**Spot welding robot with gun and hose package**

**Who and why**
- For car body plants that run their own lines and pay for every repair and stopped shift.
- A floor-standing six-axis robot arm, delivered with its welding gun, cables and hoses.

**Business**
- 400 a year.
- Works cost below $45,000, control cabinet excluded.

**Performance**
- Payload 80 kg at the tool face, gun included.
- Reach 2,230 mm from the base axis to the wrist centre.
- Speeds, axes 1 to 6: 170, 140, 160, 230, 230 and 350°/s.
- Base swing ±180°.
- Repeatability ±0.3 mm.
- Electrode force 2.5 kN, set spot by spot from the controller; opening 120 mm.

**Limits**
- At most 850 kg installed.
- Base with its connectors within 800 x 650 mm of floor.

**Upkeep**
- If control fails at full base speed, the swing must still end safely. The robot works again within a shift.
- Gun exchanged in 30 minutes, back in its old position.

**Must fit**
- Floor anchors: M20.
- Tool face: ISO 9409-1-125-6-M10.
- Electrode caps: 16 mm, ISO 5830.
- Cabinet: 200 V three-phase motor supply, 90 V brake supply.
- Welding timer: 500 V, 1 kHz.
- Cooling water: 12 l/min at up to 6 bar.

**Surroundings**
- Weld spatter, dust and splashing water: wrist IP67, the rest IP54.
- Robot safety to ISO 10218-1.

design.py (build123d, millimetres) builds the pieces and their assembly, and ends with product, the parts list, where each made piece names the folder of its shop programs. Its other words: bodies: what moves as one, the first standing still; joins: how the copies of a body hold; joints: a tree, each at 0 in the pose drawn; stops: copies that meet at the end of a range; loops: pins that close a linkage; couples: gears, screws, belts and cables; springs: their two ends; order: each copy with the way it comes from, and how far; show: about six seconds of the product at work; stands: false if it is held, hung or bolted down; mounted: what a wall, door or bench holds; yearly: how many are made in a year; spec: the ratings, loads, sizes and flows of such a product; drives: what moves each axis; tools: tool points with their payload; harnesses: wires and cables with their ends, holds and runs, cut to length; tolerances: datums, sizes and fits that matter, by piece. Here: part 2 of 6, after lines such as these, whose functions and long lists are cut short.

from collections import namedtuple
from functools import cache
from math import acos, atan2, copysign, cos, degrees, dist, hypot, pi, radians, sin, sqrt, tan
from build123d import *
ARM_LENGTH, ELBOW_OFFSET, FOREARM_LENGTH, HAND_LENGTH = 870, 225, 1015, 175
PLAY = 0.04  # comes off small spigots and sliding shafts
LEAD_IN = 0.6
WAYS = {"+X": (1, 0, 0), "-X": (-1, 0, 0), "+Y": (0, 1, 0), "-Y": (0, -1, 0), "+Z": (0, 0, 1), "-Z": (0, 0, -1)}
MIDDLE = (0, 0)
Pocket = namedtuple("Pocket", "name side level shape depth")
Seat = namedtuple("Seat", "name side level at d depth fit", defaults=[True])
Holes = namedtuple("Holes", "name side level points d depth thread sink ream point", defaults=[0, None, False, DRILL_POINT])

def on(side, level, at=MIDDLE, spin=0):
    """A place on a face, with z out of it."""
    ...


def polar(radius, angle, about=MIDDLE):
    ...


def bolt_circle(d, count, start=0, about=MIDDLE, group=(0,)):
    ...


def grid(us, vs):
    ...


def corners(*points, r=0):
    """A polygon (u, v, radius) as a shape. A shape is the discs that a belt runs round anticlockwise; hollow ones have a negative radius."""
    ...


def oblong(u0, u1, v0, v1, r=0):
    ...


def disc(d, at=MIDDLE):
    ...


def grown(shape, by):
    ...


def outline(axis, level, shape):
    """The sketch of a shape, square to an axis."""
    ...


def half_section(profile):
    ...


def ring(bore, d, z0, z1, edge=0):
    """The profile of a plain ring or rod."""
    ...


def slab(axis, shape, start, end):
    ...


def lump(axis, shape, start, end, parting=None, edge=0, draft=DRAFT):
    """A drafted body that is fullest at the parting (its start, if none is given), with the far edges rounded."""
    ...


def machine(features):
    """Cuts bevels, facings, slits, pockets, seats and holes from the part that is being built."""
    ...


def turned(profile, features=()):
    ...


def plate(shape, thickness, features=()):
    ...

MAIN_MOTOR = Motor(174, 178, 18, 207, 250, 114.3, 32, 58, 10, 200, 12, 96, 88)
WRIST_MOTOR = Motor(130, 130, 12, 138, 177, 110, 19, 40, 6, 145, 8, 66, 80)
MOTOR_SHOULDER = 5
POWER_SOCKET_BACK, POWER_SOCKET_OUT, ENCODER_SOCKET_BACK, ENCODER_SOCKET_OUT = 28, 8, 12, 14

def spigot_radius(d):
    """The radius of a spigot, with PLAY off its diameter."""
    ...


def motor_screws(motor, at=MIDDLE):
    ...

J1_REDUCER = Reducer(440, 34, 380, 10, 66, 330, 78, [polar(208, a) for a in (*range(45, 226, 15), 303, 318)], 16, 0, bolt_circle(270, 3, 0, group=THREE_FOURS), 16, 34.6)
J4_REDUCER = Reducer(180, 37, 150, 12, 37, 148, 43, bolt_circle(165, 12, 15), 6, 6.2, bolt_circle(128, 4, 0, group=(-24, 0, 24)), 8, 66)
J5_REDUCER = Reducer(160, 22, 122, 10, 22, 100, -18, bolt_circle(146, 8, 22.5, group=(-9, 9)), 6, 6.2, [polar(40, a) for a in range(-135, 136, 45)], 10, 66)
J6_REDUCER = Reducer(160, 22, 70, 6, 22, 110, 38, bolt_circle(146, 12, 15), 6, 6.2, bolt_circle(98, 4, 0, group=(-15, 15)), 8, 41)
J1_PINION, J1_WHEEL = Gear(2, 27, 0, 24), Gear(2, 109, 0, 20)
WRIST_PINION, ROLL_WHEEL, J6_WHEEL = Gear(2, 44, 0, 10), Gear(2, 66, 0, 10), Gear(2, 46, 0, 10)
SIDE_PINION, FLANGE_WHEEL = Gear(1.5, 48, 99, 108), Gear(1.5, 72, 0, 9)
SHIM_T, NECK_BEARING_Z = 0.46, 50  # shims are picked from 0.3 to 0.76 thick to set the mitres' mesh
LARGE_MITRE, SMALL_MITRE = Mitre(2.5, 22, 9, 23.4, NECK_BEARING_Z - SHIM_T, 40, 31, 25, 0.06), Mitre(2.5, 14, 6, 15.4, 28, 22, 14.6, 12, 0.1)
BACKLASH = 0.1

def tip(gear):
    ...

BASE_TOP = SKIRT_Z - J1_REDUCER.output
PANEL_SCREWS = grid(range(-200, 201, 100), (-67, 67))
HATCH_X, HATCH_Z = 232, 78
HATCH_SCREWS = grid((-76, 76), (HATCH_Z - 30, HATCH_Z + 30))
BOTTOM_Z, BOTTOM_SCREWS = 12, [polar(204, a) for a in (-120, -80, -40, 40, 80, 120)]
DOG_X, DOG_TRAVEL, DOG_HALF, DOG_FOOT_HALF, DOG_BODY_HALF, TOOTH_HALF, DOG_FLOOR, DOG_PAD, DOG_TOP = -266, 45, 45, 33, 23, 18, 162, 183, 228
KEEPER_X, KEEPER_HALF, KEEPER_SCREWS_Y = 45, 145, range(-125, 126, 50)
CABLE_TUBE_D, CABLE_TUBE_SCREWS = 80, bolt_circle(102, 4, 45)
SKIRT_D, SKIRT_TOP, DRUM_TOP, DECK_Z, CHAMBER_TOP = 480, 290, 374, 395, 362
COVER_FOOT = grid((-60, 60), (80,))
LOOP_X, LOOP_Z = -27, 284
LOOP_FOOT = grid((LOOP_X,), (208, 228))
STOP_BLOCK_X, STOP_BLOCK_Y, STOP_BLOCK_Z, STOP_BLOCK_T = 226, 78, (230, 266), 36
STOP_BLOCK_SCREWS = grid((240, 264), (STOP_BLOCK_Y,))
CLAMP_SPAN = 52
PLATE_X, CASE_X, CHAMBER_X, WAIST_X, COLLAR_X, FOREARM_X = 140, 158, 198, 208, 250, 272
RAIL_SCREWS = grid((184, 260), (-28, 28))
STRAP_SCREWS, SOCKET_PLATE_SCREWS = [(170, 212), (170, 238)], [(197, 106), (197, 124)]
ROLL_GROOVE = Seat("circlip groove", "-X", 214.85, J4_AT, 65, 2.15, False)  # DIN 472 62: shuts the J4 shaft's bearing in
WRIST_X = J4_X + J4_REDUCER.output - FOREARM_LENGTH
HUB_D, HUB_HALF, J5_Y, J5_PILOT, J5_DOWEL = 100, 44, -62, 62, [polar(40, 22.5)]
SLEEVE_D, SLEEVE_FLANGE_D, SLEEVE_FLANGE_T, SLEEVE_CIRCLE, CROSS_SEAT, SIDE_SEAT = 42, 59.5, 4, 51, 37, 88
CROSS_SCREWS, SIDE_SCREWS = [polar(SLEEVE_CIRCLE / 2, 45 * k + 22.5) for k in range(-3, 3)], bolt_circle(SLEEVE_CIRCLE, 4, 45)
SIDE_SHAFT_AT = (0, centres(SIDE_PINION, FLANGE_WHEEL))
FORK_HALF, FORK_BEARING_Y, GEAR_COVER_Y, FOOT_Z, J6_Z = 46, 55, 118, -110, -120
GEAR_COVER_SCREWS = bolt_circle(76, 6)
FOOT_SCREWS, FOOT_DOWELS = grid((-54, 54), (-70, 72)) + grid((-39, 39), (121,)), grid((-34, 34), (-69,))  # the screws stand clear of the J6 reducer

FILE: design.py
# ---------------------------------------------------------------- bought motors
def octagon(square, diagonal, r=2):
    half, flat = square / 2, diagonal / sqrt(2) - square / 2
    return corners((half, -flat), (half, flat), (flat, half), (-flat, half), (-half, flat), (-half, -flat), (-flat, -half), (flat, -half), r=r)


def make_stator(motor):
    brake = motor.body - 36
    with BuildPart() as stator:
        extrude(outline("Z", 0, octagon(motor.square, motor.circle + 2.2 * motor.screw)), motor.flange)
        extrude(outline("Z", motor.flange, octagon(motor.square, motor.diagonal)), motor.body - motor.flange)
        for z in (motor.flange + 18, brake - 8):  # seams of the end shields
            add(slab("Z", disc(300), z, z + 1) - slab("Z", grown(octagon(motor.square, motor.diagonal), -0.8), z, z + 1), mode=Mode.SUBTRACT)
        revolve(half_section([(0, -4), (spigot_radius(motor.spigot), -4, LEAD_IN), (spigot_radius(motor.spigot), 0), (0, 0)]), Axis.Z)
        socket = motor.body - POWER_SOCKET_BACK
        add(slab("X", oblong(-17, 17, socket - 15, socket + 19, 3), motor.square / 2 - 1, motor.square / 2 + 3))
        add(slab("X", disc(26, (0, socket)), motor.square / 2, motor.square / 2 + POWER_SOCKET_OUT))
        journal, bore = motor.shaft / 2 + 4 + PLAY, motor.rotor / 2 + 1
        revolve(half_section([(0, -4), (journal, -4), (journal, 20), (bore, 20), (bore, brake - 14), (journal, brake - 14), (journal, brake), (bore + 12, brake), (bore + 12, motor.body), (0, motor.body)]), Axis.Z, mode=Mode.SUBTRACT)
        machine([Holes("screw holes", "+Z", motor.flange, motor_screws(motor), 1.125 * motor.screw, motor.flange)])
    return stator.part


def make_rotor(motor):
    shaft, journal, magnets, rear = motor.shaft / 2 - 0.01, motor.shaft / 2 + 4, motor.rotor / 2, motor.body - 50.1
    with BuildPart() as rotor:
        revolve(half_section([(0, -motor.shaft_length), (shaft, -motor.shaft_length, 1), (shaft, -MOTOR_SHOULDER), (journal, -MOTOR_SHOULDER), (journal, 20.1), (magnets, 20.1),
                              (magnets, rear), (journal, rear), (journal, motor.body - 2), (5, motor.body - 2), (5, motor.body + 20), (0, motor.body + 20)]), Axis.Z)
        add(slab("X", oblong(0.02 - motor.key / 2, motor.key / 2 - 0.02, 2 - motor.shaft_length, -12, 0.45 * motor.key), 0, shaft + 0.3 * motor.key))
        extrude(outline("Z", -motor.shaft_length, disc(8)), 24, mode=Mode.SUBTRACT)
    return rotor.part


def make_brake(motor):
    return turned(ring(motor.shaft + 8.2, motor.rotor + 26, motor.body - 36, motor.body))


def make_encoder(motor):
    return turned([(5.05, motor.body), (28, motor.body), (28, motor.body + 28, 2), (0, motor.body + 28), (0, motor.body + 21), (5.05, motor.body + 21)])


def make_motor_cap(motor):
    """The red end cap with the encoder's housing and socket."""
    shape, head, socket = octagon(motor.square, motor.diagonal, 6), octagon(motor.head, motor.head + 6, 8), motor.length - ENCODER_SOCKET_BACK
    with BuildPart() as cap:
        extrude(outline("Z", motor.body, shape), 7)
        loft([outline("Z", motor.body + 7, shape), outline("Z", motor.body + 14, octagon(motor.square - 26, motor.diagonal - 26, 6))], ruled=True)
        add(lump("Z", head, motor.body + 13, motor.length, edge=3, draft=4))
        add([slab("Z", disc(13, at), motor.body + 13, motor.length - 10) for at in bolt_circle(motor.head + 12, 4, 45)])
        add(screw_heads(4, "+Z", motor.length - 10, bolt_circle(motor.head + 14, 4, 45)))
        machine([Pocket("label recess", "+Z", motor.length, oblong(-10, 10, -24, 24, 2), 0.8)])
        add(slab("Z", oblong(20, motor.head / 2 + 8, -17, 17, 3), motor.body + 13, motor.length - 1))
        add(slab("X", disc(16, (0, socket)), 30, motor.head / 2 + ENCODER_SOCKET_OUT))
        extrude(outline("Z", motor.body, disc(64)), 33, mode=Mode.SUBTRACT)
    return cap.part


# ---------------------------------------------------------------- bought reducers: two-stage cycloidal, each with its pair of main bearings
O_RING, INPUT_WALL, MAIN_RIB = 2, 15, (26, 44)
J5_COVER_SCREWS = bolt_circle(132, 8)
J5_CARRIER_BOLTS = Holes("bolt holes", "+Z", 21, J5_REDUCER.output_screws, 11, 39, sink=(17, 13))
CENTRE_WHEEL_Z, CENTRE_WHEEL_SCREWS = 336, bolt_circle(120, 6)


def make_case(reducer, bore, rib, walled=False):
    """The pin ring. Its rib (z from, z to) stands between the main bearings, and its spigot carries an O-ring."""
    spigot, root, back, groove = spigot_radius(reducer.spigot), reducer.spigot / 2 - 1.62, -reducer.spigot_length, -reducer.spigot_length / 2
    neck = [(spigot, reducer.flange), (spigot, reducer.case_end, 1)] * (reducer.case_end > reducer.flange)
    profile = [(bore / 2, back), (spigot, back, LEAD_IN), (spigot, groove - 1.35), (root, groove - 1.35), (root, groove + 1.35), (spigot, groove + 1.35), (spigot, 0),
               (reducer.d / 2, 0, 1), (reducer.d / 2, reducer.flange, 1), *neck, (bore / 2, reducer.case_end), (bore / 2, rib[1]), (bore / 2 - 6, rib[1]), (bore / 2 - 6, rib[0]), (bore / 2, rib[0])]
    if walled:
        profile = [(26, back), *profile[1:], (bore / 2, INPUT_WALL), (26, INPUT_WALL)]
    sink = (1.8 * reducer.case_screw, reducer.sunk) if reducer.sunk else None
    holes = [Holes("bolt holes", "+Z", reducer.flange, [(u, -v) for u, v in reducer.case_screws], 16 if reducer is J1_REDUCER else 1.1 * reducer.case_screw, reducer.flange, sink=sink)]
    return turned(profile, holes + [Holes("cover threads", "+Z", reducer.flange, J5_COVER_SCREWS, 4, 13, 10)] * (reducer is J5_REDUCER))


def carrier_rim(bore, rib, start, end):
    r = bore / 2 - 0.05
    return [(r, start), (r, rib[0] - 0.05), (r - 6, rib[0] - 0.05), (r - 6, rib[1] + 0.05), (r, rib[1] + 0.05), (r, end)]


def make_j1_carrier():
    """Hollow, and stands output down: z runs down from the turret's skirt."""
    out = spigot_radius(J1_REDUCER.carrier)
    profile = [(69, -23), (160, -23), (160, -10), *carrier_rim(344, (12, 44), -10, 66), (out, 66), (out, 78, 1), (69, 78), (69, 40), (58, 40), (58, 30), (62.5, 30), (62.5, 10), (69, 10)]
    return turned(profile, [Holes("bolt holes", "-Z", -23, J1_REDUCER.output_screws, 17.5, 101, sink=(26, 18))])


def make_j1_centre_gear():
    """The sun gear round the cable tube, in the floor's frame."""
    return turned([(43, 232), (50, 232, 1), (50, 245), (53, 245), (53, 264), (68, 264), (68, 284), (52, 284), (52, CENTRE_WHEEL_Z - 12), (68, CENTRE_WHEEL_Z - 12), (68, CENTRE_WHEEL_Z),
                   (52.98, CENTRE_WHEEL_Z), (52.98, CHAMBER_TOP + 2, 0.5), (50, CHAMBER_TOP + 2), (50, CHAMBER_TOP + 15, 1), (43, CHAMBER_TOP + 15)],
                  [Holes("wheel threads", "+Z", CENTRE_WHEEL_Z, CENTRE_WHEEL_SCREWS, 6, 12)])


def make_main_carrier(reducer):
    out = spigot_radius(reducer.carrier)
    profile = [(16.5, INPUT_WALL + 1), *carrier_rim(reducer.spigot - 24, MAIN_RIB, INPUT_WALL + 1, 56), (out, 56), (out, reducer.output, 1), (60, reducer.output), (60, 86), (16.5, 86)]
    return turned(profile, [Holes("output threads", "+Z", reducer.output, reducer.output_screws, reducer.output_screw, 30)])


def make_input_gear():
    """The sun gear of J2 and J3, bored for the motor's shaft; z runs from the shaft's shoulder."""
    with BuildPart() as gear:
        revolve(half_section([(16, 0, 0.6), (24, 0, 1), (24, 62, 2), (11, 62), (11, 127), (16, 127), (16, 147, 1), (7, 147), (7, 139), (4.5, 139), (4.5, 55), (16, 55)]), Axis.Z)
        extrude(outline("Z", 0, oblong(0, 19.3, -5, 5)), 55, mode=Mode.SUBTRACT)
    return gear.part


def make_j4_carrier():
    out = J4_REDUCER.output
    profile = [(24.05, -11), *carrier_rim(136, (4, 24), -11, 37.5), (74, 37.5), (74, out, 0.6), (36, out, 0.6), (36, out - 4), (20, out - 4), (20, 30.05), (24.05, 30.05)]
    return turned(profile, [Holes("output threads", "+Z", out, J4_REDUCER.output_screws, 8, 14)])


def make_j4_input_gear():
    with BuildPart() as gear:
        revolve(half_section([(20, -40, 0.6), (26, -40, 1), (26, -11.05), (24, -11.05), (24, 30), (15, 30), (15, -13), (20, -13)]), Axis.Z)
        extrude(outline("Z", -40, oblong(0, 21.8, -2, 2)), 27, mode=Mode.SUBTRACT)
    return gear.part


def make_j5_carrier():
    out, pilot = J5_REDUCER.output, spigot_radius(J5_PILOT)
    profile = [(21, out - 5), (pilot, out - 5, LEAD_IN), (pilot, out), (50, out), (50, -10), *carrier_rim(112, (2, 12), -10, 21), (18, 21), (18, 14), (12.55, 14), (12.55, -3), (21, -3)]
    return turned(profile, [J5_CARRIER_BOLTS, Holes("dowel hole", "-Z", out, J5_DOWEL, 8, 11)])


def keyed_shaft(profile, r, z0, z1):
    with BuildPart() as shaft:
        revolve(half_section(profile), Axis.Z)
        add(slab("X", oblong(-1.98, 1.98, z0, z1, 1.9), 0, r + 1.5))
    return shaft.part


def make_j5_input_shaft():
    seat = NECK_BEARING_Z + J5_Y
    return keyed_shaft([(0, seat - 24), (12.5, seat - 24, 0.6), (12.5, seat), (15, seat), (15, -3.05), (12.5, -3.05), (12.5, 14.05), (17, 14.05), (17, 20), (0, 20)], 12.5, seat - 19, seat - 1)


def make_j6_carrier():
    out = spigot_radius(J6_REDUCER.carrier)
    profile = [(6.05, -6), *carrier_rim(60, (4, 14), -6, 22.5), (out, 22.5), (out, J6_REDUCER.output, 0.6), (0, J6_REDUCER.output), (0, 32), (14, 32), (14, 24), (6.05, 24)]
    return turned(profile, [Holes("output threads", "+Z", J6_REDUCER.output, J6_REDUCER.output_screws, 8, 13)])


def make_j6_input_shaft():
    return keyed_shaft([(0, -21), (6, -21, 0.5), (6, -8), (8, -8), (8, -6.05), (6, -6.05), (6, 24.05), (13, 24.05), (13, 31), (0, 31)], 6, -20, -9)


# ---------------------------------------------------------------- standard parts
SCREW_HEADS = {3: (5.5, 2.5), 4: (7, 3), 5: (8.5, 4), 6: (10, 5), 8: (13, 6), 10: (16, 8), 12: (18, 10), 16: (24, 14)}
BEARINGS = {"6801": (12, 21, 5), "6201": (12, 32, 10), "6001": (12, 28, 8), "6005": (25, 47, 12), "6908": (40, 62, 12), "6820": (100, 125, 13)}
CENTRE_BALL = 7
CIRCLIPS = {12: (11.5, 1.8, 3.3, 1), 24: (22.9, 3, 4.4, 1.2), 25: (23.9, 3, 4.4, 1.2), 40: (37.5, 4.4, 6, 1.75)}  # DIN 471: groove, back, lugs, thickness
KEY, KEY_DEPTH = 4, 2.5  # DIN 6885 B, square ended; the hollow shafts take this small size for their thin walls
MITRE_KEY, HUB_KEY, ROLL_KEY = 12, 14, 20  # lengths
# Forearm, motor plate, foot plate and gun each sit on a round dowel and a diamond one, whose two lands stand across the line between them
Diamond = namedtuple("Diamond", "d shank head land")
ELBOW_DIAMOND, FOOT_DIAMOND, LANDING_DIAMOND = Diamond(8, 11, 9, 2), Diamond(6, 9, 7, 1.5), Diamond(10, 16, 12, 2.5)
DIAMOND_GRIP = 0.025  # the shanks are s6, in reamed H7 holes


def hexagon(across):
    return corners(*bolt_circle(across / cos(pi / 6), 6))


@cache
def make_screw(d, length):
    head, key = SCREW_HEADS[d]
    with BuildPart() as screw:
        revolve(half_section([(0, -length), (d / 2, -length, 0.1 * d if d < 6 else 0.6), (d / 2, 0), (head / 2, 0), (head / 2, d, 0.1 * d), (0, d)]), Axis.Z)
        extrude(outline("Z", 0.45 * d, hexagon(key)), d, mode=Mode.SUBTRACT)
    return screw.part


def screw_heads(d, side, level, points):
    """The heads of a bought unit's own screws."""
    head = make_screw(d, d) & slab("Z", disc(2 * d), 0, d)
    return [on(side, level, at) * head for at in points]


@cache
def make_set_screw(d, length):
    with BuildPart() as screw:
        revolve(half_section([(0, -length), (d / 2, -length, 0.6), (d / 2, 0), (0, 0)]), Axis.Z)
        extrude(outline("Z", -0.4 * d, hexagon(d / 2)), d, mode=Mode.SUBTRACT)
    return screw.part


@cache
def make_nut(d, across, height):
    with BuildPart() as nut:
        extrude(outline("Z", 0, hexagon(across)), height)
        revolve(half_section([(d / 2, 0), (0.585 * across, 0, 0.13 * height), (0.585 * across, height, 0.13 * height), (d / 2, height)]), Axis.Z, mode=Mode.INTERSECT)
    return nut.part


@cache
def make_dowel(d, length):
    return turned(ring(0, d, 0, length, 0.5))


@cache
def make_diamond_dowel(pin):
    """The round shank is pressed in; the head is relieved toward both sides along x."""
    r, head, length = (pin.d + DIAMOND_GRIP) / 2, (pin.d - PLAY) / 2, pin.shank + pin.head
    with BuildPart() as dowel:
        revolve(half_section([(0, 0), (r, 0, 0.5), (r, pin.shank), (head, pin.shank), (head, length, 1), (0, length)]), Axis.Z)
        for side in (-1, 1):
            relief = corners(*((side * x, y) for x, y in ((pin.land / 2, head), (0.8 * r, 0), (pin.land / 2, -head), (pin.d, -head), (pin.d, head))))
            extrude(outline("Z", pin.shank, relief), pin.head, dir=WAYS["+Z"], mode=Mode.SUBTRACT)
    return dowel.part


def make_pull_dowel():
    return turned(ring(0, 8, 0, 20, 0.5), [Holes("pulling thread", "+Z", 20, [MIDDLE], 5, 12, 8)])


@cache
def make_bearing_ring(size, outer):
    bore, d, width = BEARINGS[size]
    race = bore + 0.32 * (d - bore)
    return turned(ring(race + 0.1, d, 0, width) if outer else ring(bore, race, 0, width))


@cache
def make_centre_bearing_ring(outer):
    bore, d, width = BEARINGS["6820"]
    with BuildPart() as race:
        add(make_bearing_ring("6820", outer))
        with Locations((0, 0, width / 2)):
            Torus((bore + d) / 4, CENTRE_BALL / 2 + (0 if outer else 0.1), mode=Mode.ADD if outer else Mode.SUBTRACT)
    return race.part


@cache
def make_circlip(size):
    bore, back, lug, thickness = CIRCLIPS[size]
    with BuildPart() as clip:
        revolve(half_section(ring(bore, bore + 2 * lug, 0, thickness)), Axis.Z)
        extrude(outline("Z", 0, oblong(-size, 0, -1.3 * lug, 1.3 * lug)), thickness, mode=Mode.INTERSECT)
        revolve(half_section(ring(bore, bore + 2 * back, 0, thickness)), Axis.Z)
        for cutout in (oblong(-size, 0, -0.3 * lug, 0.3 * lug), *(disc(0.4 * lug, (-(bore + 0.9 * lug) / 2, s * 0.8 * lug)) for s in (-1, 1))):
            extrude(outline("Z", 0, cutout), thickness, mode=Mode.SUBTRACT)
    return clip.part


def make_bore_circlip():
    d, back, lug, thickness = ROLL_GROOVE.d, 5.5, 7.3, 2
    with BuildPart() as clip:
        revolve(half_section(ring(d - 2 * lug, d, 0, thickness)), Axis.Z)
        extrude(outline("Z", 0, oblong(-d, 0, -2 * lug, 2 * lug)), thickness, mode=Mode.INTERSECT)
        revolve(half_section(ring(d - 2 * back, d, 0, thickness)), Axis.Z)
        for cutout in (oblong(-d, 0, -lug, lug), *(disc(3, polar((d - lug) / 2, 180 + a)) for a in (-22, 22))):
            extrude(outline("Z", 0, cutout), thickness, mode=Mode.SUBTRACT)
    return clip.part


@cache
def make_lip_seal(bore, d, width):
    r = bore / 2
    return turned([(r + 1, 0), (d / 2, 0, 0.4), (d / 2, width), (d / 2 - 1.5, width), (d / 2 - 1.5, 1.5), (r + 2.2, 1.5), (r + 1.8, width - 0.5), (r, width - 0.8), (r, width - 1.6)])


def make_needle_seal():
    return turned([(15, 0), (16, 0), (16, 4, 0.3), (13.2, 4), (12.5, 1.4), (12.5, 0.8), (13.6, 0.6), (14.1, 2.8), (15, 2.8)])


def make_o_ring(bore):
    with BuildPart() as o_ring:
        Torus((bore + O_RING) / 2, O_RING / 2)
    return o_ring.part


def keyway(d, z, length):
    return Pocket("keyway", "+X", d / 2, [(0, z - length / 2, KEY / 2), (0, z + length / 2, KEY / 2)], KEY_DEPTH)


@cache
def make_key(length):
    return slab("X", oblong(-KEY / 2, KEY / 2, -length / 2, length / 2), -KEY_DEPTH, KEY - KEY_DEPTH)


# ---------------------------------------------------------------- spur gears
Keyway = namedtuple("Keyway", "width to")
Turning = namedtuple("Turning", "profile cuts gear keyway", defaults=[(), None, None])


def involute(radius, pitch_radius):
    """Degrees by which a 20 degree flank at that radius has fallen back from its pitch point."""
    base = pitch_radius * cos(radians(20))
    return degrees(tan(angle := acos(min(base / radius, 1))) - angle - tan(radians(20)) + radians(20))


def tooth_gaps(gear):
    pitch = gear.module * gear.teeth / 2
    root = pitch - 1.25 * gear.module
    flank = [(r, 90 / gear.teeth - degrees(BACKLASH / 2 / pitch) - involute(r, pitch)) for r in (root, pitch, tip(gear) + 0.2)]
    edges = []
    for k in range(gear.teeth):
        here, after = 360 * k / gear.teeth, 360 * (k + 1) / gear.teeth
        rise, fall = ([polar(r, here + s * a) for r, a in flank] for s in (-1, 1))
        edges += [Edge.make_three_point_arc(*rise), Edge.make_line(rise[-1], fall[-1]), Edge.make_three_point_arc(*fall[::-1]), Edge.make_line(fall[0], polar(root, after - flank[0][1]))]
    with BuildSketch(Plane.XY.offset(gear.start)) as sketch:
        add(Face(Wire.make_circle(tip(gear) + 1), [Wire(edges)]))
    return sketch.sketch


def finished(piece):
    """A turned piece with its teeth, broached keyway, holes and flats."""
    with BuildPart() as part:
        revolve(half_section(piece.profile), Axis.Z)
        if slot := piece.keyway:
            extrude(outline("Z", 0, oblong(0, slot.to, -slot.width / 2, slot.width / 2)), 100, both=True, mode=Mode.SUBTRACT)
        machine(piece.cuts)
        if gear := piece.gear:
            extrude(tooth_gaps(gear), gear.end - gear.start, dir=WAYS["+Z"], mode=Mode.SUBTRACT)
    return part.part


def hub_keyway(bore):
    return Keyway(KEY, bore / 2 + 1.8)


def slid(d):
    """The ground bore's radius of a wrist gear. It slides cold onto its key; retaining compound of medium strength fills the play, and gives way to a puller."""
    return (d + 0.02) / 2


def puller_threads(side, level, circle):
    return [Holes("puller threads", side, level, bolt_circle(circle, 2, 90), 6, 15, 12.5)]


def groove(d, z, way):
    """A circlip's groove, toward rising z; the piece it holds ends at z and the clip lies beyond."""
    root, *_, thickness = CIRCLIPS[d]
    z0, z1 = sorted((z, z + way * (thickness + 0.1 + 0.2 * (d == 12))))
    return [(d / 2, z0), (root / 2, z0), (root / 2, z1), (d / 2, z1)]


def rim(gear):
    return [(tip(gear), gear.start, 0.5), (tip(gear), gear.end, 0.5)]


J1_PINION_Z, PINION_SEAL = 334, (60, 80, 10)
CENTRE_WHEEL_BOLTS = Holes("screw holes", "+Z", J1_WHEEL.end, CENTRE_WHEEL_SCREWS, 6.6, 21, sink=(11, 6.5))
J1_PINION_SHAPE = Turning([(16, 0, 0.5), *rim(J1_PINION), (24, 24), (24, 41), (PINION_SEAL[0] / 2, 41, 0.5), (PINION_SEAL[0] / 2, 56, 1), (16, 56, 0.5)], (), J1_PINION, Keyway(MAIN_MOTOR.key, 19.3))
CENTRE_WHEEL = Turning([(53, 0, 0.5), *rim(J1_WHEEL), (53, 20, 0.5)], [CENTRE_WHEEL_BOLTS], J1_WHEEL)
WHEELS_X = (185, 173, 161)  # rear faces of the J4, J5 and J6 wheels
# An end screw draws each wrist pinion against its motor's shoulder, at z = 0; the hub's length puts the teeth in line with their wheel
J4_TEETH, J5_TEETH, J6_TEETH = (WRIST_PINION._replace(start=x - PLATE_X - MOTOR_SHOULDER, end=x - PLATE_X - MOTOR_SHOULDER + WRIST_PINION.end) for x in WHEELS_X)
PINION_BORE, PINION_LENGTH, PINION_WASHER_T = WRIST_MOTOR.shaft / 2, 38, 4
J4_PINION, J5_PINION, J6_PINION = (Turning([(PINION_BORE, 0, 0.5), (20, 0, 0.5), (20, teeth.start), *rim(teeth), *front, (PINION_BORE, PINION_LENGTH, 0.5)], (), teeth, Keyway(WRIST_MOTOR.key, 12.3))
                                   for teeth, front in ((J4_TEETH, [(14, J4_TEETH.end, 0.5), (14, PINION_LENGTH)]), (J5_TEETH, []), (J6_TEETH, [(17, J6_TEETH.end), (17, PINION_LENGTH, 0.5)])))
J4_WHEEL_SHAPE = Turning([(26.5, 0, 0.5), *rim(ROLL_WHEEL), (30, 10), (30, 28.5, 0.5), (23.4, 28.5), (23.4, 32), (slid(40), 32, 0.5), (slid(40), 14), (26.5, 14)], puller_threads("+Z", ROLL_WHEEL.end, 90), ROLL_WHEEL, hub_keyway(40))
J5_WHEEL_SHAPE = Turning([(17, 0, 0.5), *rim(ROLL_WHEEL), (18, 10), (18, 19, 0.5), (slid(24), 19, 0.2), (slid(24), 3), (17, 3)], puller_threads("+Z", ROLL_WHEEL.end, 60), ROLL_WHEEL, hub_keyway(24))
J6_WHEEL_SHAPE = Turning([(slid(12), -7, 0.3), (8.4, -7), (8.4, -6), (12, -6, 0.5), (12, 0), *rim(J6_WHEEL), (slid(12), 10, 0.3)], puller_threads("-Z", 0, 60), J6_WHEEL, hub_keyway(12))
FLANGE_WHEEL_SHAPE = Turning([(slid(12), 0, 0.3), *rim(FLANGE_WHEEL), (12, 9), (12, 13, 0.5), (slid(12), 13, 0.3)], puller_threads("+Z", FLANGE_WHEEL.end, 60), FLANGE_WHEEL, hub_keyway(12))
END_WASHER = Turning(ring(9, 44, 0, 4, 0.4))


def make_j1_pinion():
    return finished(J1_PINION_SHAPE)


def make_centre_wheel():
    return finished(CENTRE_WHEEL)


def make_j4_pinion():
    return finished(J4_PINION)


def make_j5_pinion():
    return finished(J5_PINION)


def make_j6_pinion():
    return finished(J6_PINION)


def make_j4_wheel():
    return finished(J4_WHEEL_SHAPE)


def make_j5_wheel():
    return finished(J5_WHEEL_SHAPE)


def make_j6_wheel():
    return finished(J6_WHEEL_SHAPE)


def make_flange_wheel():
    return finished(FLANGE_WHEEL_SHAPE)


def make_end_washer():
    return finished(END_WASHER)


LARGE_CLIP_Z = 31


def mitre_cone(mitre):
    """Pitch radius, and the share of it that is left at the toe."""
    pitch = mitre.module * mitre.teeth / 2
    return pitch, 1 - mitre.face / (pitch * sqrt(2))


def mitre_blank(mitre):
    (pitch, toe), crest, bore = mitre_cone(mitre), mitre.module / sqrt(2), slid(mitre.bore)
    mouth = [(bore, LARGE_CLIP_Z), (17.4, LARGE_CLIP_Z), (17.4, mitre.front)] if mitre is LARGE_MITRE else [(bore, mitre.front)]
    return Turning([*mouth, (2 * pitch * toe - mitre.front, mitre.front), (toe * (pitch + crest), toe * (pitch - crest)), (pitch + crest, pitch - crest), (mitre.hub / 2, 2 * pitch - mitre.hub / 2),
                    (mitre.hub / 2, mitre.back - 1), (mitre.nose / 2, mitre.back - 1), (mitre.nose / 2, mitre.back), (bore, mitre.back, 0.3)], keyway=hub_keyway(mitre.bore))


def mitre_gap(mitre):
    """Half a tooth gap on the back cone as (across, above the pitch line): the root, then three points of the flank."""
    virtual = mitre_cone(mitre)[0] * sqrt(2)
    half = degrees((pi * mitre.module / 4 + mitre.backlash / 2) / virtual)
    flank = [polar(r, half + involute(r, virtual)) for r in (virtual - 0.6 * mitre.module, virtual + 0.15 * mitre.module, virtual + 1.15 * mitre.module)]
    return [(0, -1.25 * mitre.module)] + [(across, up - virtual) for up, across in flank]


def on_cone(mitre, across, up, share=1.0):
    pitch = mitre_cone(mitre)[0]
    return Vector(pitch + up / sqrt(2), across, pitch - up / sqrt(2)) * share


def mitre_gear(mitre):
    root, *flank = mitre_gap(mitre)
    sections = []
    for share in (mitre_cone(mitre)[1] - 0.05, 1.05):
        left, right = ([on_cone(mitre, s * across, up, share) for across, up in flank] for s in (-1, 1))
        arcs = [Edge.make_three_point_arc(*p) for p in (left[::-1], (left[0], on_cone(mitre, *root, share), right[0]), right)]
        sections.append(Face(Wire([*arcs, Edge.make_line(right[-1], left[-1])])))
    with BuildPart() as gear:
        add(finished(mitre_blank(mitre)))
        gap = loft(sections, ruled=True, mode=Mode.PRIVATE)
        add([Rot(0, 0, 360 * (k + 0.5) / mitre.teeth) * gap for k in range(mitre.teeth)], mode=Mode.SUBTRACT)
    return gear.part


def make_large_mitre():
    return mitre_gear(LARGE_MITRE)


def make_small_mitre():
    return mitre_gear(SMALL_MITRE)


# ---------------------------------------------------------------- shafts and bearing cartridges
SMALL_KEY_Z, LARGE_KEY_Z = 21.7, 42.3
J4_KEYS, J5_KEYS, J6_KEYS = (208.5, 755), (183, FOREARM_LENGTH - LARGE_KEY_Z), (161.5, FOREARM_LENGTH - SMALL_KEY_Z)
J4_CLIPS, J5_CLIPS = (199, 229), (176, FOREARM_LENGTH + WRIST_X - 4 - SHIM_T, FOREARM_LENGTH - LARGE_CLIP_Z)
CROSS_KEYS = (SMALL_KEY_Z, SIDE_SHAFT_AT[1] - SMALL_KEY_Z)
CROSS_RIB = (38, SIDE_SHAFT_AT[1] - 38)  # between the cross shaft's bearings
NOSE_X = FOREARM_LENGTH - SMALL_MITRE.back
NEEDLE_X, NEEDLE_SEAL_X, NEEDLE_SEAT_R = 193, 205, 15.99  # N6 for the drawn cup
# A sealed needle bearing, on a shoulder in the J5 tube, lifts the J6 shaft's whirling speed to 4,400 rpm at least, against the 3,590 at which it runs.
# It drops through a relief to its reamed seat, and runs on a hardened and ground length of the shaft
J5_BORE, STEADY_RELIEF, STEADY_D, STEADY_X, STEADY_LENGTH = 15.4, 16.5, 16, 353, 14
STEADY_SEAT_D, STEADY_END, J6_CLIP = STEADY_D - 0.02, STEADY_X + STEADY_LENGTH, WHEELS_X[2] + J6_WHEEL.end
# Lip seals part the grease rooms: the gear case's from the forearm, and J5's from the forearm and from J6's
NECK_SEAL_Z, RIB_SEAL_Z = 71, 43
JOURNAL_R, JOURNAL_Z = 12.006 / 2, (28, 97)  # k5 for the side shaft's bearings
J4_SHAFT = Turning([(NEEDLE_SEAT_R, NEEDLE_X, 0.5), (20, NEEDLE_X, 0.6), *groove(40, J4_CLIPS[0], -1), *groove(40, J4_CLIPS[1], 1), (20, 769.5, 1.5), (15, 769.5), (15, NEEDLE_SEAL_X + 4), (NEEDLE_SEAT_R, NEEDLE_SEAL_X + 4)], [keyway(40, J4_KEYS[0], HUB_KEY), keyway(40, J4_KEYS[1], ROLL_KEY)])
STEADY_BORES = [Holes("relief", "-Z", WHEELS_X[1], [MIDDLE], STEADY_RELIEF, STEADY_X - WHEELS_X[1]), Holes("steady seat", "-Z", WHEELS_X[1], [MIDDLE], STEADY_SEAT_D, STEADY_END - WHEELS_X[1], ream=True)]
J5_SHAFT = Turning([(J5_BORE / 2, WHEELS_X[1]), (12, WHEELS_X[1], 0.5), *groove(24, J5_CLIPS[0], -1), (12, 192), (12.5, 192),
                    *groove(25, J5_CLIPS[1], -1), *groove(25, J5_CLIPS[2], 1), (12.5, NOSE_X, 0.4), (10.5, NOSE_X, 0.3), (10.5, NOSE_X - 5), (J5_BORE / 2, NOSE_X - 5)],
                   [keyway(24, J5_KEYS[0], HUB_KEY), keyway(25, J5_KEYS[1], HUB_KEY), *STEADY_BORES])
# The nose bearing alone locates the J6 shaft; the tail bearing floats in the motor plate, 1.5 off the floor of its seat
J6_SHAFT = Turning([(0, 146), (6, 146, 0.5), *groove(12, J6_CLIP, 1), (6, STEADY_END + 8), (7, STEADY_END + 8, 0.5), (7, NOSE_X - 5), (6, NOSE_X - 5),
                    *groove(12, FOREARM_LENGTH - SMALL_MITRE.front, 1), (6, FOREARM_LENGTH - 12.5, 0.4), (0, FOREARM_LENGTH - 12.5)],
                   [keyway(12, J6_KEYS[0], HUB_KEY), keyway(12, J6_KEYS[1], MITRE_KEY)])
CROSS_SHAFT = Turning([(0, 12.5), (6, 12.5, 0.4), *groove(12, SMALL_MITRE.front, -1), (6, CROSS_RIB[0]), (8.5, CROSS_RIB[0], 0.5), (8.5, CROSS_RIB[1], 0.5), (6, CROSS_RIB[1]),
                       *groove(12, SIDE_SHAFT_AT[1] - SMALL_MITRE.front, 1), (6, SIDE_SHAFT_AT[1] - 12.5, 0.4), (0, SIDE_SHAFT_AT[1] - 12.5)], [keyway(12, z, MITRE_KEY) for z in CROSS_KEYS])
SIDE_SHAFT = Turning([(0, 12.5), (6, 12.5, 0.4), *groove(12, SMALL_MITRE.front, -1), (6, 27), *((JOURNAL_R, z) for z in JOURNAL_Z), (8.4, JOURNAL_Z[1]), (8.4, 99), *rim(SIDE_PINION), (0, 108)],
                     [keyway(12, SMALL_KEY_Z, MITRE_KEY), Holes("ways for the cartridge screws", "+Z", SIDE_PINION.end, bolt_circle(SLEEVE_CIRCLE, 4, 30), 8.5, 10)], SIDE_PINION)
SLEEVE_R, FORK_JOURNAL_R = spigot_radius(SLEEVE_D), 40.012 / 2


def sleeve_flange(seat):
    return [(SLEEVE_R, seat + SHIM_T), (SLEEVE_FLANGE_D / 2, seat + SHIM_T, 0.3), (SLEEVE_FLANGE_D / 2, seat + SHIM_T + SLEEVE_FLANGE_T, 0.3)]


CROSS_BOLTS, SIDE_BOLTS = (Holes("screw holes", "+Z", seat + SHIM_T + SLEEVE_FLANGE_T, points, 4.5, SLEEVE_FLANGE_T + 1) for seat, points in ((CROSS_SEAT, CROSS_SCREWS), (SIDE_SEAT, SIDE_SCREWS)))
J5_SLEEVE = Turning([(23.5, 50, 0.5), (29, 50, 1), (29, 139), (31 - PLAY / 2, 139, 1), (31 - PLAY / 2, 185), (36 - PLAY / 2, 185, 0.5), (36 - PLAY / 2, 193, 0.5), (23.5, 193, 0.5), (23.5, 181), (20, 181), (20, NECK_SEAL_Z), (21, NECK_SEAL_Z), (21, 62, 0.4), (23.5, 62)])
# The cross sleeve is also the trunnion for the bearing in the fork's far cheek
CROSS_SLEEVE = Turning([(16, 28, 0.4), (SLEEVE_R, 28, 0.8), *sleeve_flange(CROSS_SEAT), (SLEEVE_D / 2, CROSS_BOLTS.level), (SLEEVE_D / 2, FORK_BEARING_Y, 0.3), (FORK_JOURNAL_R, FORK_BEARING_Y),
                        (FORK_JOURNAL_R, FORK_BEARING_Y + 12, LEAD_IN), (16, FORK_BEARING_Y + 12, 0.4), (16, CROSS_RIB[1]), (14, CROSS_RIB[1], 0.4),
                        (14, RIB_SEAL_Z), (13, RIB_SEAL_Z), (13, CROSS_RIB[0]), (16, CROSS_RIB[0])], [CROSS_BOLTS])
SIDE_SLEEVE = Turning([(14, 28, 0.4), (SLEEVE_R, 28, 0.8), *sleeve_flange(SIDE_SEAT), (20, SIDE_BOLTS.level), (20, 97, 0.5), (14, 97, 0.4), (14, 89), (12, 89), (12, 36), (14, 36)], [SIDE_BOLTS])
TUBE_O_RING_Z, TUBE_FLANGE = BASE_TOP - 8, BASE_TOP + 8

TUBE_BOLTS = Holes("screw holes", "-Z", BASE_TOP, CABLE_TUBE_SCREWS, 6.6, 9)
TUBE_BORE, TUBE_ENDS = 70, (168, DECK_Z + 5)
CABLE_TUBE = Turning([(TUBE_BORE / 2, TUBE_ENDS[0], 2), (39.98, TUBE_ENDS[0], 0.8), (39.98, TUBE_O_RING_Z - 1.5), (38.38, TUBE_O_RING_Z - 1.5), (38.38, TUBE_O_RING_Z + 1.5), (39.98, TUBE_O_RING_Z + 1.5), (39.98, BASE_TOP), (57, BASE_TOP, 0.5),
                      (57, TUBE_FLANGE, 0.5), (40, TUBE_FLANGE), (40, TUBE_ENDS[1], 1.5), (TUBE_BORE / 2, TUBE_ENDS[1], 2)], [TUBE_BOLTS])
# Two guides line the tube from its ends, and keep the twisting bundles off the steel
CABLE_GUIDE = Turning([(31, -110, 1), (34, -110, 1), (34, -24), ((TUBE_BORE + 0.2) / 2, -20), ((TUBE_BORE + 0.2) / 2, 0), (38, 0), (38, 5, 1), (31, 5, 4)])


def make_j4_shaft():
    return finished(J4_SHAFT)


def make_j5_shaft():
    return finished(J5_SHAFT)


def make_j6_shaft():
    return finished(J6_SHAFT)


def make_cross_shaft():
    return finished(CROSS_SHAFT)


def make_side_shaft():
    return finished(SIDE_SHAFT)


def make_j5_sleeve():
    return finished(J5_SLEEVE)


def make_cross_sleeve():
    return finished(CROSS_SLEEVE)


def make_side_sleeve():
    return finished(SIDE_SLEEVE)


def make_cable_guide():
    return finished(CABLE_GUIDE)


def make_cable_tube():
    return finished(CABLE_TUBE)


# ---------------------------------------------------------------- hand: round cover, foot plate and tool flange
COVER_BOLTS = Holes("screw holes", "+Z", 8, J5_COVER_SCREWS, 4.5, 9, sink=(8, 4))
COVER_PLUG = Holes("grease port", "+Z", 8, [MIDDLE], 8, 14, 11)
WRIST_COVER = Turning([(0, 0), (72.5, 0, 0.4), (72.5, 8, 1.2), (0, 8)], [COVER_BOLTS, COVER_PLUG])
FOOT_PLATE = [(*MIDDLE, 81), (52, 84, 12), (39, 121, 14), (-39, 121, 14), (-52, 84, 12), (*MIDDLE, 81), (-54, -70, 10), (54, -70, 10)]
FOOT_BOLTS = Holes("screw holes", "-Z", 0, FOOT_SCREWS, 9, 11)
FOOT_OUTLET = Holes("grease outlet", "-Z", 0, [(0, 118)], 8, 16, 13)  # J6's grease goes in at the gear cover
FOOT_PLATE_CUTS = [Seat("reducer seat", "-Z", 0, MIDDLE, J6_REDUCER.spigot, 11), Holes("reducer threads", "-Z", 0, J6_REDUCER.case_screws, 6, 14, 12), Holes("dowel holes", "-Z", 0, FOOT_DOWELS, 6, 12, ream=True), FOOT_BOLTS, FOOT_OUTLET]
# ISO 9409-1-125-6-M10: a 160 h8 rim, an 80 H7 recess and a 10 H7 dowel hole
FLANGE_D, FLANGE_LAND, FLANGE_WAIST, FLANGE_T, FLANGE_PILOT = 160, 8, 140, 32, 80
TOOL_SCREWS, TOOL_DOWEL = bolt_circle(125, 6, 30), [(62.5, 0)]
FLANGE_BOLTS = Holes("screw holes", "-Z", 0, J6_REDUCER.output_screws, 9, 18, sink=(14, 8.5))
TOOL_FLANGE = Turning([(0, 8), (FLANGE_PILOT / 2, 8), (FLANGE_PILOT / 2, 0, 0.6), ((FLANGE_D - PLAY) / 2, 0, 1), ((FLANGE_D - PLAY) / 2, FLANGE_LAND, 0.6),
                       (FLANGE_WAIST / 2, FLANGE_LAND), (FLANGE_WAIST / 2, FLANGE_T, 0.6), (55, FLANGE_T, 0.6), (55, 17), (0, 17)],
                      [FLANGE_BOLTS, Holes("tool threads", "-Z", 0, TOOL_SCREWS, 10, 21, 17), Holes("dowel hole", "-Z", 0, TOOL_DOWEL, 10, 11, ream=True)])


def make_wrist_cover():
    return finished(WRIST_COVER)


def make_foot_plate():
    return plate(FOOT_PLATE, FOOT_Z - J6_Z, FOOT_PLATE_CUTS)


def make_tool_flange():
    return finished(TOOL_FLANGE)


# ---------------------------------------------------------------- sheet metal
# A flange leaves the edge a to b, which runs anticlockwise; its steps are (bend angle, straight), and the holes in its last straight (along the edge, from the bend, d).
Sheet = namedtuple("Sheet", "t shape cutouts flanges threads", defaults=[(), ()])
Flange = namedtuple("Flange", "a b steps holes", defaults=[()])
CLAMP_HALF, TRUNK_HALF, CLAMP_FLOOR, TRUNK_FLOOR = 22, 27, 7, 4.5
# Along the panel: water, welding supply, main motors, wrist and gun motors, signals, and the battery box outside the board. The sockets' levers lock at their ends
PANEL_UNIONS, PANEL_SOCKETS, BOARD_Y, BATTERY_LEADS = grid((-168,), (-36, 0)), range(-118, 78, 65), 152, (-39, -25)
BRACKET_Y, BRACKET_TIE, SLEEVE_X, PLATE_TIE = sum(PANEL_SOCKETS[:2]) / 2, 150, 229, (140, 62)
EARTH_AT = (BRACKET_Y, 44)
BRACKET_SCREWS = grid((BRACKET_Y,), (-44, -35))
BOARD_SIZE, BOARD_T, BOARD_HOLES = (68, 92), 1.6, grid((-29, 29), (-41, 41))
SOCKET_SPANS = (103, 130, 103, 83)  # between the screws of bulkhead housings of sizes 16 B, 24 B and 10 B
SOCKET_SCREWS = [(y + u, v) for y, span in zip(PANEL_SOCKETS, SOCKET_SPANS) for u, v in grid((-16, 16), (-span / 2, span / 2))]
BATTERY_SCREWS = grid((BOARD_Y - 40, BOARD_Y + 40), (-44, 44))
PANEL = Sheet(4.76, oblong(-209, 209, -76, 76, 6), [*(disc(6.6, at) for at in PANEL_SCREWS), *(disc(20.2, at) for at in PANEL_UNIONS), *(oblong(y - 18, y + 18, 8.5 - span / 2, span / 2 - 8.5, 3) for y, span in zip(PANEL_SOCKETS, SOCKET_SPANS)),
                                                     disc(9, (BOARD_Y + BATTERY_LEADS[0], BATTERY_LEADS[1])), *(disc(4.2, (BOARD_Y + u, v)) for u, v in BOARD_HOLES)], (), [(4, SOCKET_SCREWS + BATTERY_SCREWS + BRACKET_SCREWS + [EARTH_AT])])
HARNESS_BRACKET = Sheet(3.42, oblong(BRACKET_Y - 8, BRACKET_Y + 8, -49, -24.5), [disc(4.5, at) for at in BRACKET_SCREWS], [Flange((BRACKET_Y + 8, -24.5), (BRACKET_Y - 8, -24.5), [(90, BRACKET_TIE + 6)])])
COVER_Y, COVER_TOP, TRUNK_CLAMPS_AT = 56, 640, [(0, 520), (-196, 455)]
COVER_CLAMP_SCREWS = [(x + s * CLAMP_SPAN / 2, z) for x, z in TRUNK_CLAMPS_AT for s in (-1, 1)]
CABLE_COVER = Sheet(3.04, corners((-90, DECK_Z + 6.08), (80, DECK_Z + 6.08), (80, COVER_TOP), (-72, COVER_TOP), (-72, 545, 10), (-112, 520, 10), (-150, 475, 10), (-232, 475, 8), (-232, 435, 8), (-160, 435, 8), (-150, 415, 8), (-90, 415, 4)),
                    [disc(6.6, at) for at in COVER_CLAMP_SCREWS + grid((62,), (425, 545))],
                    [Flange((80, COVER_TOP), (-72, COVER_TOP), [(90, 86), (90, 42)]), Flange((-90, DECK_Z + 6.08), (80, DECK_Z + 6.08), [(-90, 36)], [(x + 90, y - COVER_Y - 3.04, 9) for x, y in COVER_FOOT])])
LOOP_CLAMP_AT = (LOOP_X, 286)
LOOP_BRACKET = Sheet(6.35, oblong(LOOP_X - 11, LOOP_X + 11, 197, 324, 8), [disc(9, at) for at in LOOP_FOOT], (), [(6, [(LOOP_X, LOOP_CLAMP_AT[1] + s * CLAMP_SPAN / 2) for s in (-1, 1)])])
ARM_COVER_RISE = 54
ARM_COVER = Sheet(1.52, oblong(-8, 76, 385, 615), [], [Flange(a, b, [(90, ARM_COVER_RISE - 3 * 1.52), (-90, 28)], [(15, 19.44, 6.6), (215, 19.44, 6.6)]) for a, b in (((76, 385), (76, 615)), ((-8, 615), (-8, 385)))])
SLEEVE_STRAP = Sheet(3.04, corners((161, 180), (179, 180), (179, 214), (252, 214), (252, 178), (272, 178), (272, 276), (252, 276), (252, 238), (179, 238), (179, 274), (161, 274), r=6),
                     [disc(6.6, at) for at in STRAP_SCREWS + grid((262,), (188, 227, 266)) + grid((170,), (190, 264))]
                     + [oblong(SLEEVE_X + s - 1.5, SLEEVE_X + s + 1.5, ELBOW_OFFSET - 4, ELBOW_OFFSET + 4, 1) for s in (-11, 11)])
SOCKET_EDGE, ROUND_SOCKETS, GUN_SOCKETS = ((138, -64), (250, 42)), [(188, 24), (151, -11)], [(48, 32), (112, 32)]
BLANK_AT, BLANK_D = (13, 32), 12.7
SOCKET_PLATE = Sheet(3.04, corners((100, -64, 4), *SOCKET_EDGE, (256, 133, 4), (188, 133, 4), (188, 84, 3), (100, 84, 4)),
                     [disc(6.6, at) for at in SOCKET_PLATE_SCREWS + [(167, 72), (138, 43), (109, 7), (109, -54), (236, 80)]] + [disc(20.2, at) for at in ROUND_SOCKETS]
                     + [disc(4.5, at) for at in grid((212, 226), (94, 108))]
                     + [oblong(PLATE_TIE[0] - 5, PLATE_TIE[0] + 5, PLATE_TIE[1] + s - 2, PLATE_TIE[1] + s + 2, 1) for s in (-8, 8)],
                     [Flange(*SOCKET_EDGE, [(-90, 62)], [(*at, 20.2) for at in GUN_SOCKETS] + [(*BLANK_AT, BLANK_D)])])
GEAR_COVER_SHEET = Sheet(6.35, disc(90), [disc(4.5, at) for at in GEAR_COVER_SCREWS], (), [(8, [MIDDLE])])
SHIM = Sheet(SHIM_T, disc(SLEEVE_FLANGE_D), [disc(SLEEVE_D + 0.4), *(disc(4.5, at) for at in bolt_circle(SLEEVE_CIRCLE, 8, 22.5))])
# One lies behind each of J5's mitres; a third, under the shaft's rear circlip, takes up what is left of its end play
MITRE_SHIM = Sheet(SHIM_T, disc(LARGE_MITRE.nose + 0.6), [[(*MIDDLE, 12.6), (12.75, -2.5, -0.3), (14.3, -2.2, 0), (14.3, 2.2, 0), (12.75, 2.5, -0.3)]])
DOG_KEEPER = Sheet(12.7, oblong(DOG_BODY_HALF + 1, KEEPER_X + 15, -KEEPER_HALF, KEEPER_HALF, 5), [disc(11, (KEEPER_X, y)) for y in KEEPER_SCREWS_Y])
BOTTOM_HOLES = [*(disc(6.6, at) for at in BOTTOM_SCREWS), disc(8)]  # the middle one, and one under the water unions, drain a weep
BOTTOM_COVER = Sheet(1.9, [(*MIDDLE, 215), (-163, 160, -12), (-230, 192, 10), (-296, 192, 10), (-296, -192, 10), (-230, -192, 10), (-163, -160, -12)], [*BOTTOM_HOLES, disc(8, (-285, PANEL_UNIONS[0][0]))])
GLIDE_LINER = Sheet(3, disc(430), BOTTOM_HOLES)
HATCH = Sheet(1.9, oblong(-84, 84, HATCH_Z - 48, HATCH_Z + 48, 8), [disc(6.6, at) for at in HATCH_SCREWS])
ZERO_MARK = Sheet(0.76, corners((-16, -4), (16, -4), (16, 4), (1.5, 4), (0, 1, 0.3), (-1.5, 4), (-16, 4)), [])  # J3 is mastered with the notches of two in line
GUIDE_Z, GUIDE_REAR, GUIDE_FRONT, RAIL_TIE_Y, RISER_TIE, TURN_TIE = 425, -137, 458, -22, (186, 91), (335, 53)
REAR_CAP_SCREWS, FRONT_CAP_SCREWS, REAR_TRUMPET_AT = grid((-150,), (-10, 10)), grid((472, 494), (0,)), (-261, -92)
COUPLING_AT, COUPLING_SCREWS, COUPLING_FOOT, COUPLING_RISE, COUPLING_GLAND, COUPLING_ENDS = (-5, 67), grid((-20, 20), (-27, 27)), 4, 44, 30, (50, -110)
# The water parts at two unions of its own ahead of the coupling; the sleeve is tied to both sides of the bracket's front leg
UNION_X, UNION_Y, UNION_LEG, UNION_HOLES, UNION_ENDS = (132, 210), (48, 78), (70, 78), [(15, 20), (15, 56)], (-30, 26)
UNION_BRACKET_SCREWS = grid((UNION_X[0] + 12, UNION_X[1] - 12), (sum(UNION_Y) / 2,))
UNION_BRACKET = Sheet(3.42, corners(*grid(UNION_X[:1], UNION_Y[::-1]), (UNION_X[1] - 5, UNION_Y[0]), *grid(UNION_X[1:], UNION_LEG)), [disc(5.5, at) for at in UNION_BRACKET_SCREWS],
                      [Flange(*grid(UNION_X[:1], UNION_Y[::-1]), [(90, 72)], [(*at, 20.2) for at in UNION_HOLES]), Flange(*grid(UNION_X[1:], UNION_LEG), [(90, 50)])])
GUIDE_RAIL = Sheet(9.53, corners((515, -40), (515, 40), (205, 40), (205, 112), (-40, 112), (-40, 40), (-298, 40, 30), (-298, -126), (-205, -126), (-70, -40), r=8),
                   [oblong(-286, -176, -28, 28, 22)] + [disc(9, at) for at in RAIL_SCREWS] + [disc(7, at) for at in REAR_CAP_SCREWS + FRONT_CAP_SCREWS] + [disc(11, REAR_TRUMPET_AT)]
                   + [oblong(SLEEVE_X + s - 3.5, SLEEVE_X + s + 3.5, RAIL_TIE_Y - 6, RAIL_TIE_Y + 6, 2) for s in (-9, 9)] + [oblong(TURN_TIE[0] - 6, TURN_TIE[0] + 6, 22, 29, 2)]
                   + [oblong(RISER_TIE[0] - 6, RISER_TIE[0] + 6, RISER_TIE[1] + s - 3.5, RISER_TIE[1] + s + 3.5, 2) for s in (-9, 9)], (), [(5, [(COUPLING_AT[0] + u, COUPLING_AT[1] + v) for u, v in COUPLING_SCREWS] + UNION_BRACKET_SCREWS)])


def flange_places(sheet, flange):
    """Where each bend and each straight of a flange begins: x runs along the edge, -y onward, z through the sheet."""
    place = Pos(*flange.a) * Rot(0, 0, degrees(atan2(flange.b[1] - flange.a[1], flange.b[0] - flange.a[0])))
    for angle, straight in flange.steps:
        centre = 2 * sheet.t if angle > 0 else -sheet.t  # inside radius of one thickness
        bent = place * Pos(0, 0, centre) * Rot(-angle, 0, 0) * Pos(0, 0, -centre)
        yield place, centre, bent
        place = bent * Pos(0, -straight, 0)


def folded(sheet):
    with BuildPart() as part:
        extrude(outline("Z", 0, sheet.shape), sheet.t, dir=WAYS["+Z"])
        for cutout in [*sheet.cutouts, *(disc(d, at) for d, points in sheet.threads for at in points)]:
            extrude(outline("Z", 0, cutout), sheet.t, dir=WAYS["+Z"], mode=Mode.SUBTRACT)
        for flange in sheet.flanges:
            width = dist(flange.a, flange.b)
            for (angle, straight), (place, centre, bent) in zip(flange.steps, flange_places(sheet, flange)):
                bend = revolve(outline("Y", 0, oblong(0, width, 0, sheet.t)), Axis((0, 0, centre), (-angle, 0, 0)), abs(angle), mode=Mode.PRIVATE)
                add([place * bend, bent * slab("Z", oblong(0, width, -straight, 0), 0, sheet.t)])
            for along, onward, d in flange.holes:
                add(bent * slab("Z", disc(d, (along, -onward)), 0, sheet.t), mode=Mode.SUBTRACT)
    return part.part


def make_connector_panel():
    return folded(PANEL)


def make_harness_bracket():
    return folded(HARNESS_BRACKET)


def make_cable_cover():
    return folded(CABLE_COVER)


def make_loop_bracket():
    return folded(LOOP_BRACKET)


def make_arm_cover():
    return folded(ARM_COVER)


def make_sleeve_strap():
    return folded(SLEEVE_STRAP)


def make_socket_plate():
    return folded(SOCKET_PLATE)


def make_gear_cover():
    return folded(GEAR_COVER_SHEET)


def make_shim():
    return folded(SHIM)


def make_mitre_shim():
    return folded(MITRE_SHIM)


def make_bottom_cover():
    return folded(BOTTOM_COVER)


def make_glide_liner():
    return folded(GLIDE_LINER)


def make_hatch():
    return folded(HATCH)


def make_union_bracket():
    return folded(UNION_BRACKET)


def make_zero_mark():
    return folded(ZERO_MARK)


def make_dog_keeper():
    return folded(DOG_KEEPER)


def make_guide_rail():
    return folded(GUIDE_RAIL)


# ---------------------------------------------------------------- electrical fittings
def make_encoder_board():
    return folded(Sheet(BOARD_T, oblong(-BOARD_SIZE[0] / 2, BOARD_SIZE[0] / 2, -BOARD_SIZE[1] / 2, BOARD_SIZE[1] / 2), [disc(3.2, at) for at in BOARD_HOLES]))


def make_panel_socket(span):
    with BuildPart() as socket:
        for half_width, half_height, z0, z1 in ((21.5, span / 2 + 5, 0, 4), (19, span / 2 - 5.5, 4, 28), (17.5, span / 2 - 9, -12, 0)):
            add(slab("Z", oblong(-half_width, half_width, -half_height, half_height, 4), z0, z1))
        lever = [slab("Z", oblong(-22, 22, span / 2 - 24, span / 2 - 4, 3), 12, 26), slab("Z", oblong(-10, 10, span / 2 - 8, span / 2 + 6, 3), 22, 26)]
        add([Rot(0, 0, turn) * part for turn in (0, 180) for part in lever])
        machine([Pocket("mouth", "+Z", 28, oblong(-16, 16, 8.5 - span / 2, span / 2 - 8.5, 2), 16), Holes("screw holes", "+Z", 4, grid((-16, 16), (-span / 2, span / 2)), 4.5, 4)])
    return socket.part


def make_battery_box():
    with BuildPart() as box:
        for half_width, half_height, z0, z1 in ((45, 49, 0, 4), (38, 38, 4, 66), (39, 39, 66, 76)):
            add(slab("Z", oblong(-half_width, half_width, -half_height, half_height, 8 if z0 else 4), z0, z1))
        add(slab("Z", disc(8.5, (BATTERY_LEADS[0], -BATTERY_LEADS[1])), -8, 0))
        machine([Holes("screw holes", "+Z", 4, grid((-40, 40), (-44, 44)), 4.5, 4)])
    return box.part


def make_coupling_socket():
    """The fixed half of the coupling for welding current and inputs between the arm and the dress pack."""
    with BuildPart() as socket:
        extrude(outline("Z", 0, oblong(-30, 30, -33, 33, 4)), COUPLING_FOOT)
        add(slab("X", oblong(-21, 21, 1, 2 * COUPLING_RISE - 1, 4), -30, 30))
        add(slab("X", disc(COUPLING_GLAND, (0, COUPLING_RISE)), 30, COUPLING_ENDS[0]))
        machine([Pocket("mouth", "-X", -30, oblong(-17, 17, 8, 2 * COUPLING_RISE - 8, 3), 14), Holes("screw holes", "+Z", COUPLING_FOOT, COUPLING_SCREWS, 5.5, COUPLING_FOOT)])
    return socket.part


def make_coupling_plug():
    with BuildPart() as plug:
        add(slab("X", oblong(-17, 17, 8, 2 * COUPLING_RISE - 8, 3), -30, -18))
        add(slab("X", oblong(-21, 21, 4, 2 * COUPLING_RISE - 4, 4), COUPLING_ENDS[1] + 20, -30))
        add(slab("X", disc(COUPLING_GLAND, (0, COUPLING_RISE)), COUPLING_ENDS[1], COUPLING_ENDS[1] + 20))
    return plug.part


def make_round_socket():
    """A feed-through: it takes a shrouded plug on either side."""
    return turned([(0, -16), (10, -16, 0.6), (10, 0), (14, 0), (14, 3), (11, 3), (11, 12, 1), (0, 12)])


def make_water_union():
    """It stands in a 20 hole, and takes a 12.7 hose in a swivelling push-in collet at either end."""
    inner, outer = UNION_ENDS
    with BuildPart() as union:
        extrude(outline("Z", 0, hexagon(24)), 7)
        revolve(half_section([(0, inner), (9, inner, 1), (9, -16), (10, -16, 0.6), (10, outer, 1), (0, outer)]), Axis.Z)
        extrude(outline("Z", inner, disc(7.8)), outer - inner, mode=Mode.SUBTRACT)
    return union.part


def make_blanking_plug():
    return turned([(0, -6), (BLANK_D / 2 + 0.1, -6, 0.8), (BLANK_D / 2 + 0.1, 0), (8.5, 0), (8.5, 9, 3), (0, 9)])


def make_gun_plug():
    """An angled hood on a round socket; its cable leaves toward -x."""
    with BuildPart() as hood:
        add(lump("Z", oblong(-17, 17, -17, 17, 4), 3, 72, edge=3))
        add(slab("Z", oblong(-21, 21, -19, 19, 3), 10, 24))
        add(slab("X", disc(22, (0, 56)), -34, 0))
        extrude(outline("Z", 3, disc(22)), 9, mode=Mode.SUBTRACT)
    return hood.part


def make_clamp_half(bore, height, floor):
    """Half a block clamp, DIN 3015: the bundle runs along y through the origin."""
    with BuildPart() as half:
        extrude(outline("Z", 0, oblong(-34, 34, -11, 11, 3)), height)
        extrude(outline("Y", 0, disc(bore)), 12, both=True, mode=Mode.SUBTRACT)
        machine([Holes("screw holes", "+Z", height, grid((-CLAMP_SPAN / 2, CLAMP_SPAN / 2), (0,)), 6.6, height, sink=(11, height - floor))])
    return half.part


def make_buffer():
    return slab("Z", oblong(-13, 13, -19, 19, 2), 0, 6)


# ---------------------------------------------------------------- hard stops
Plate = namedtuple("Plate", "shape t cuts")
STOP_BLOCK_BOLTS = Holes("screw holes", "-Y", STOP_BLOCK_Z[0], [(x, STOP_BLOCK_T / 2) for x, _ in STOP_BLOCK_SCREWS], 13, 37, sink=(19, 12.5))
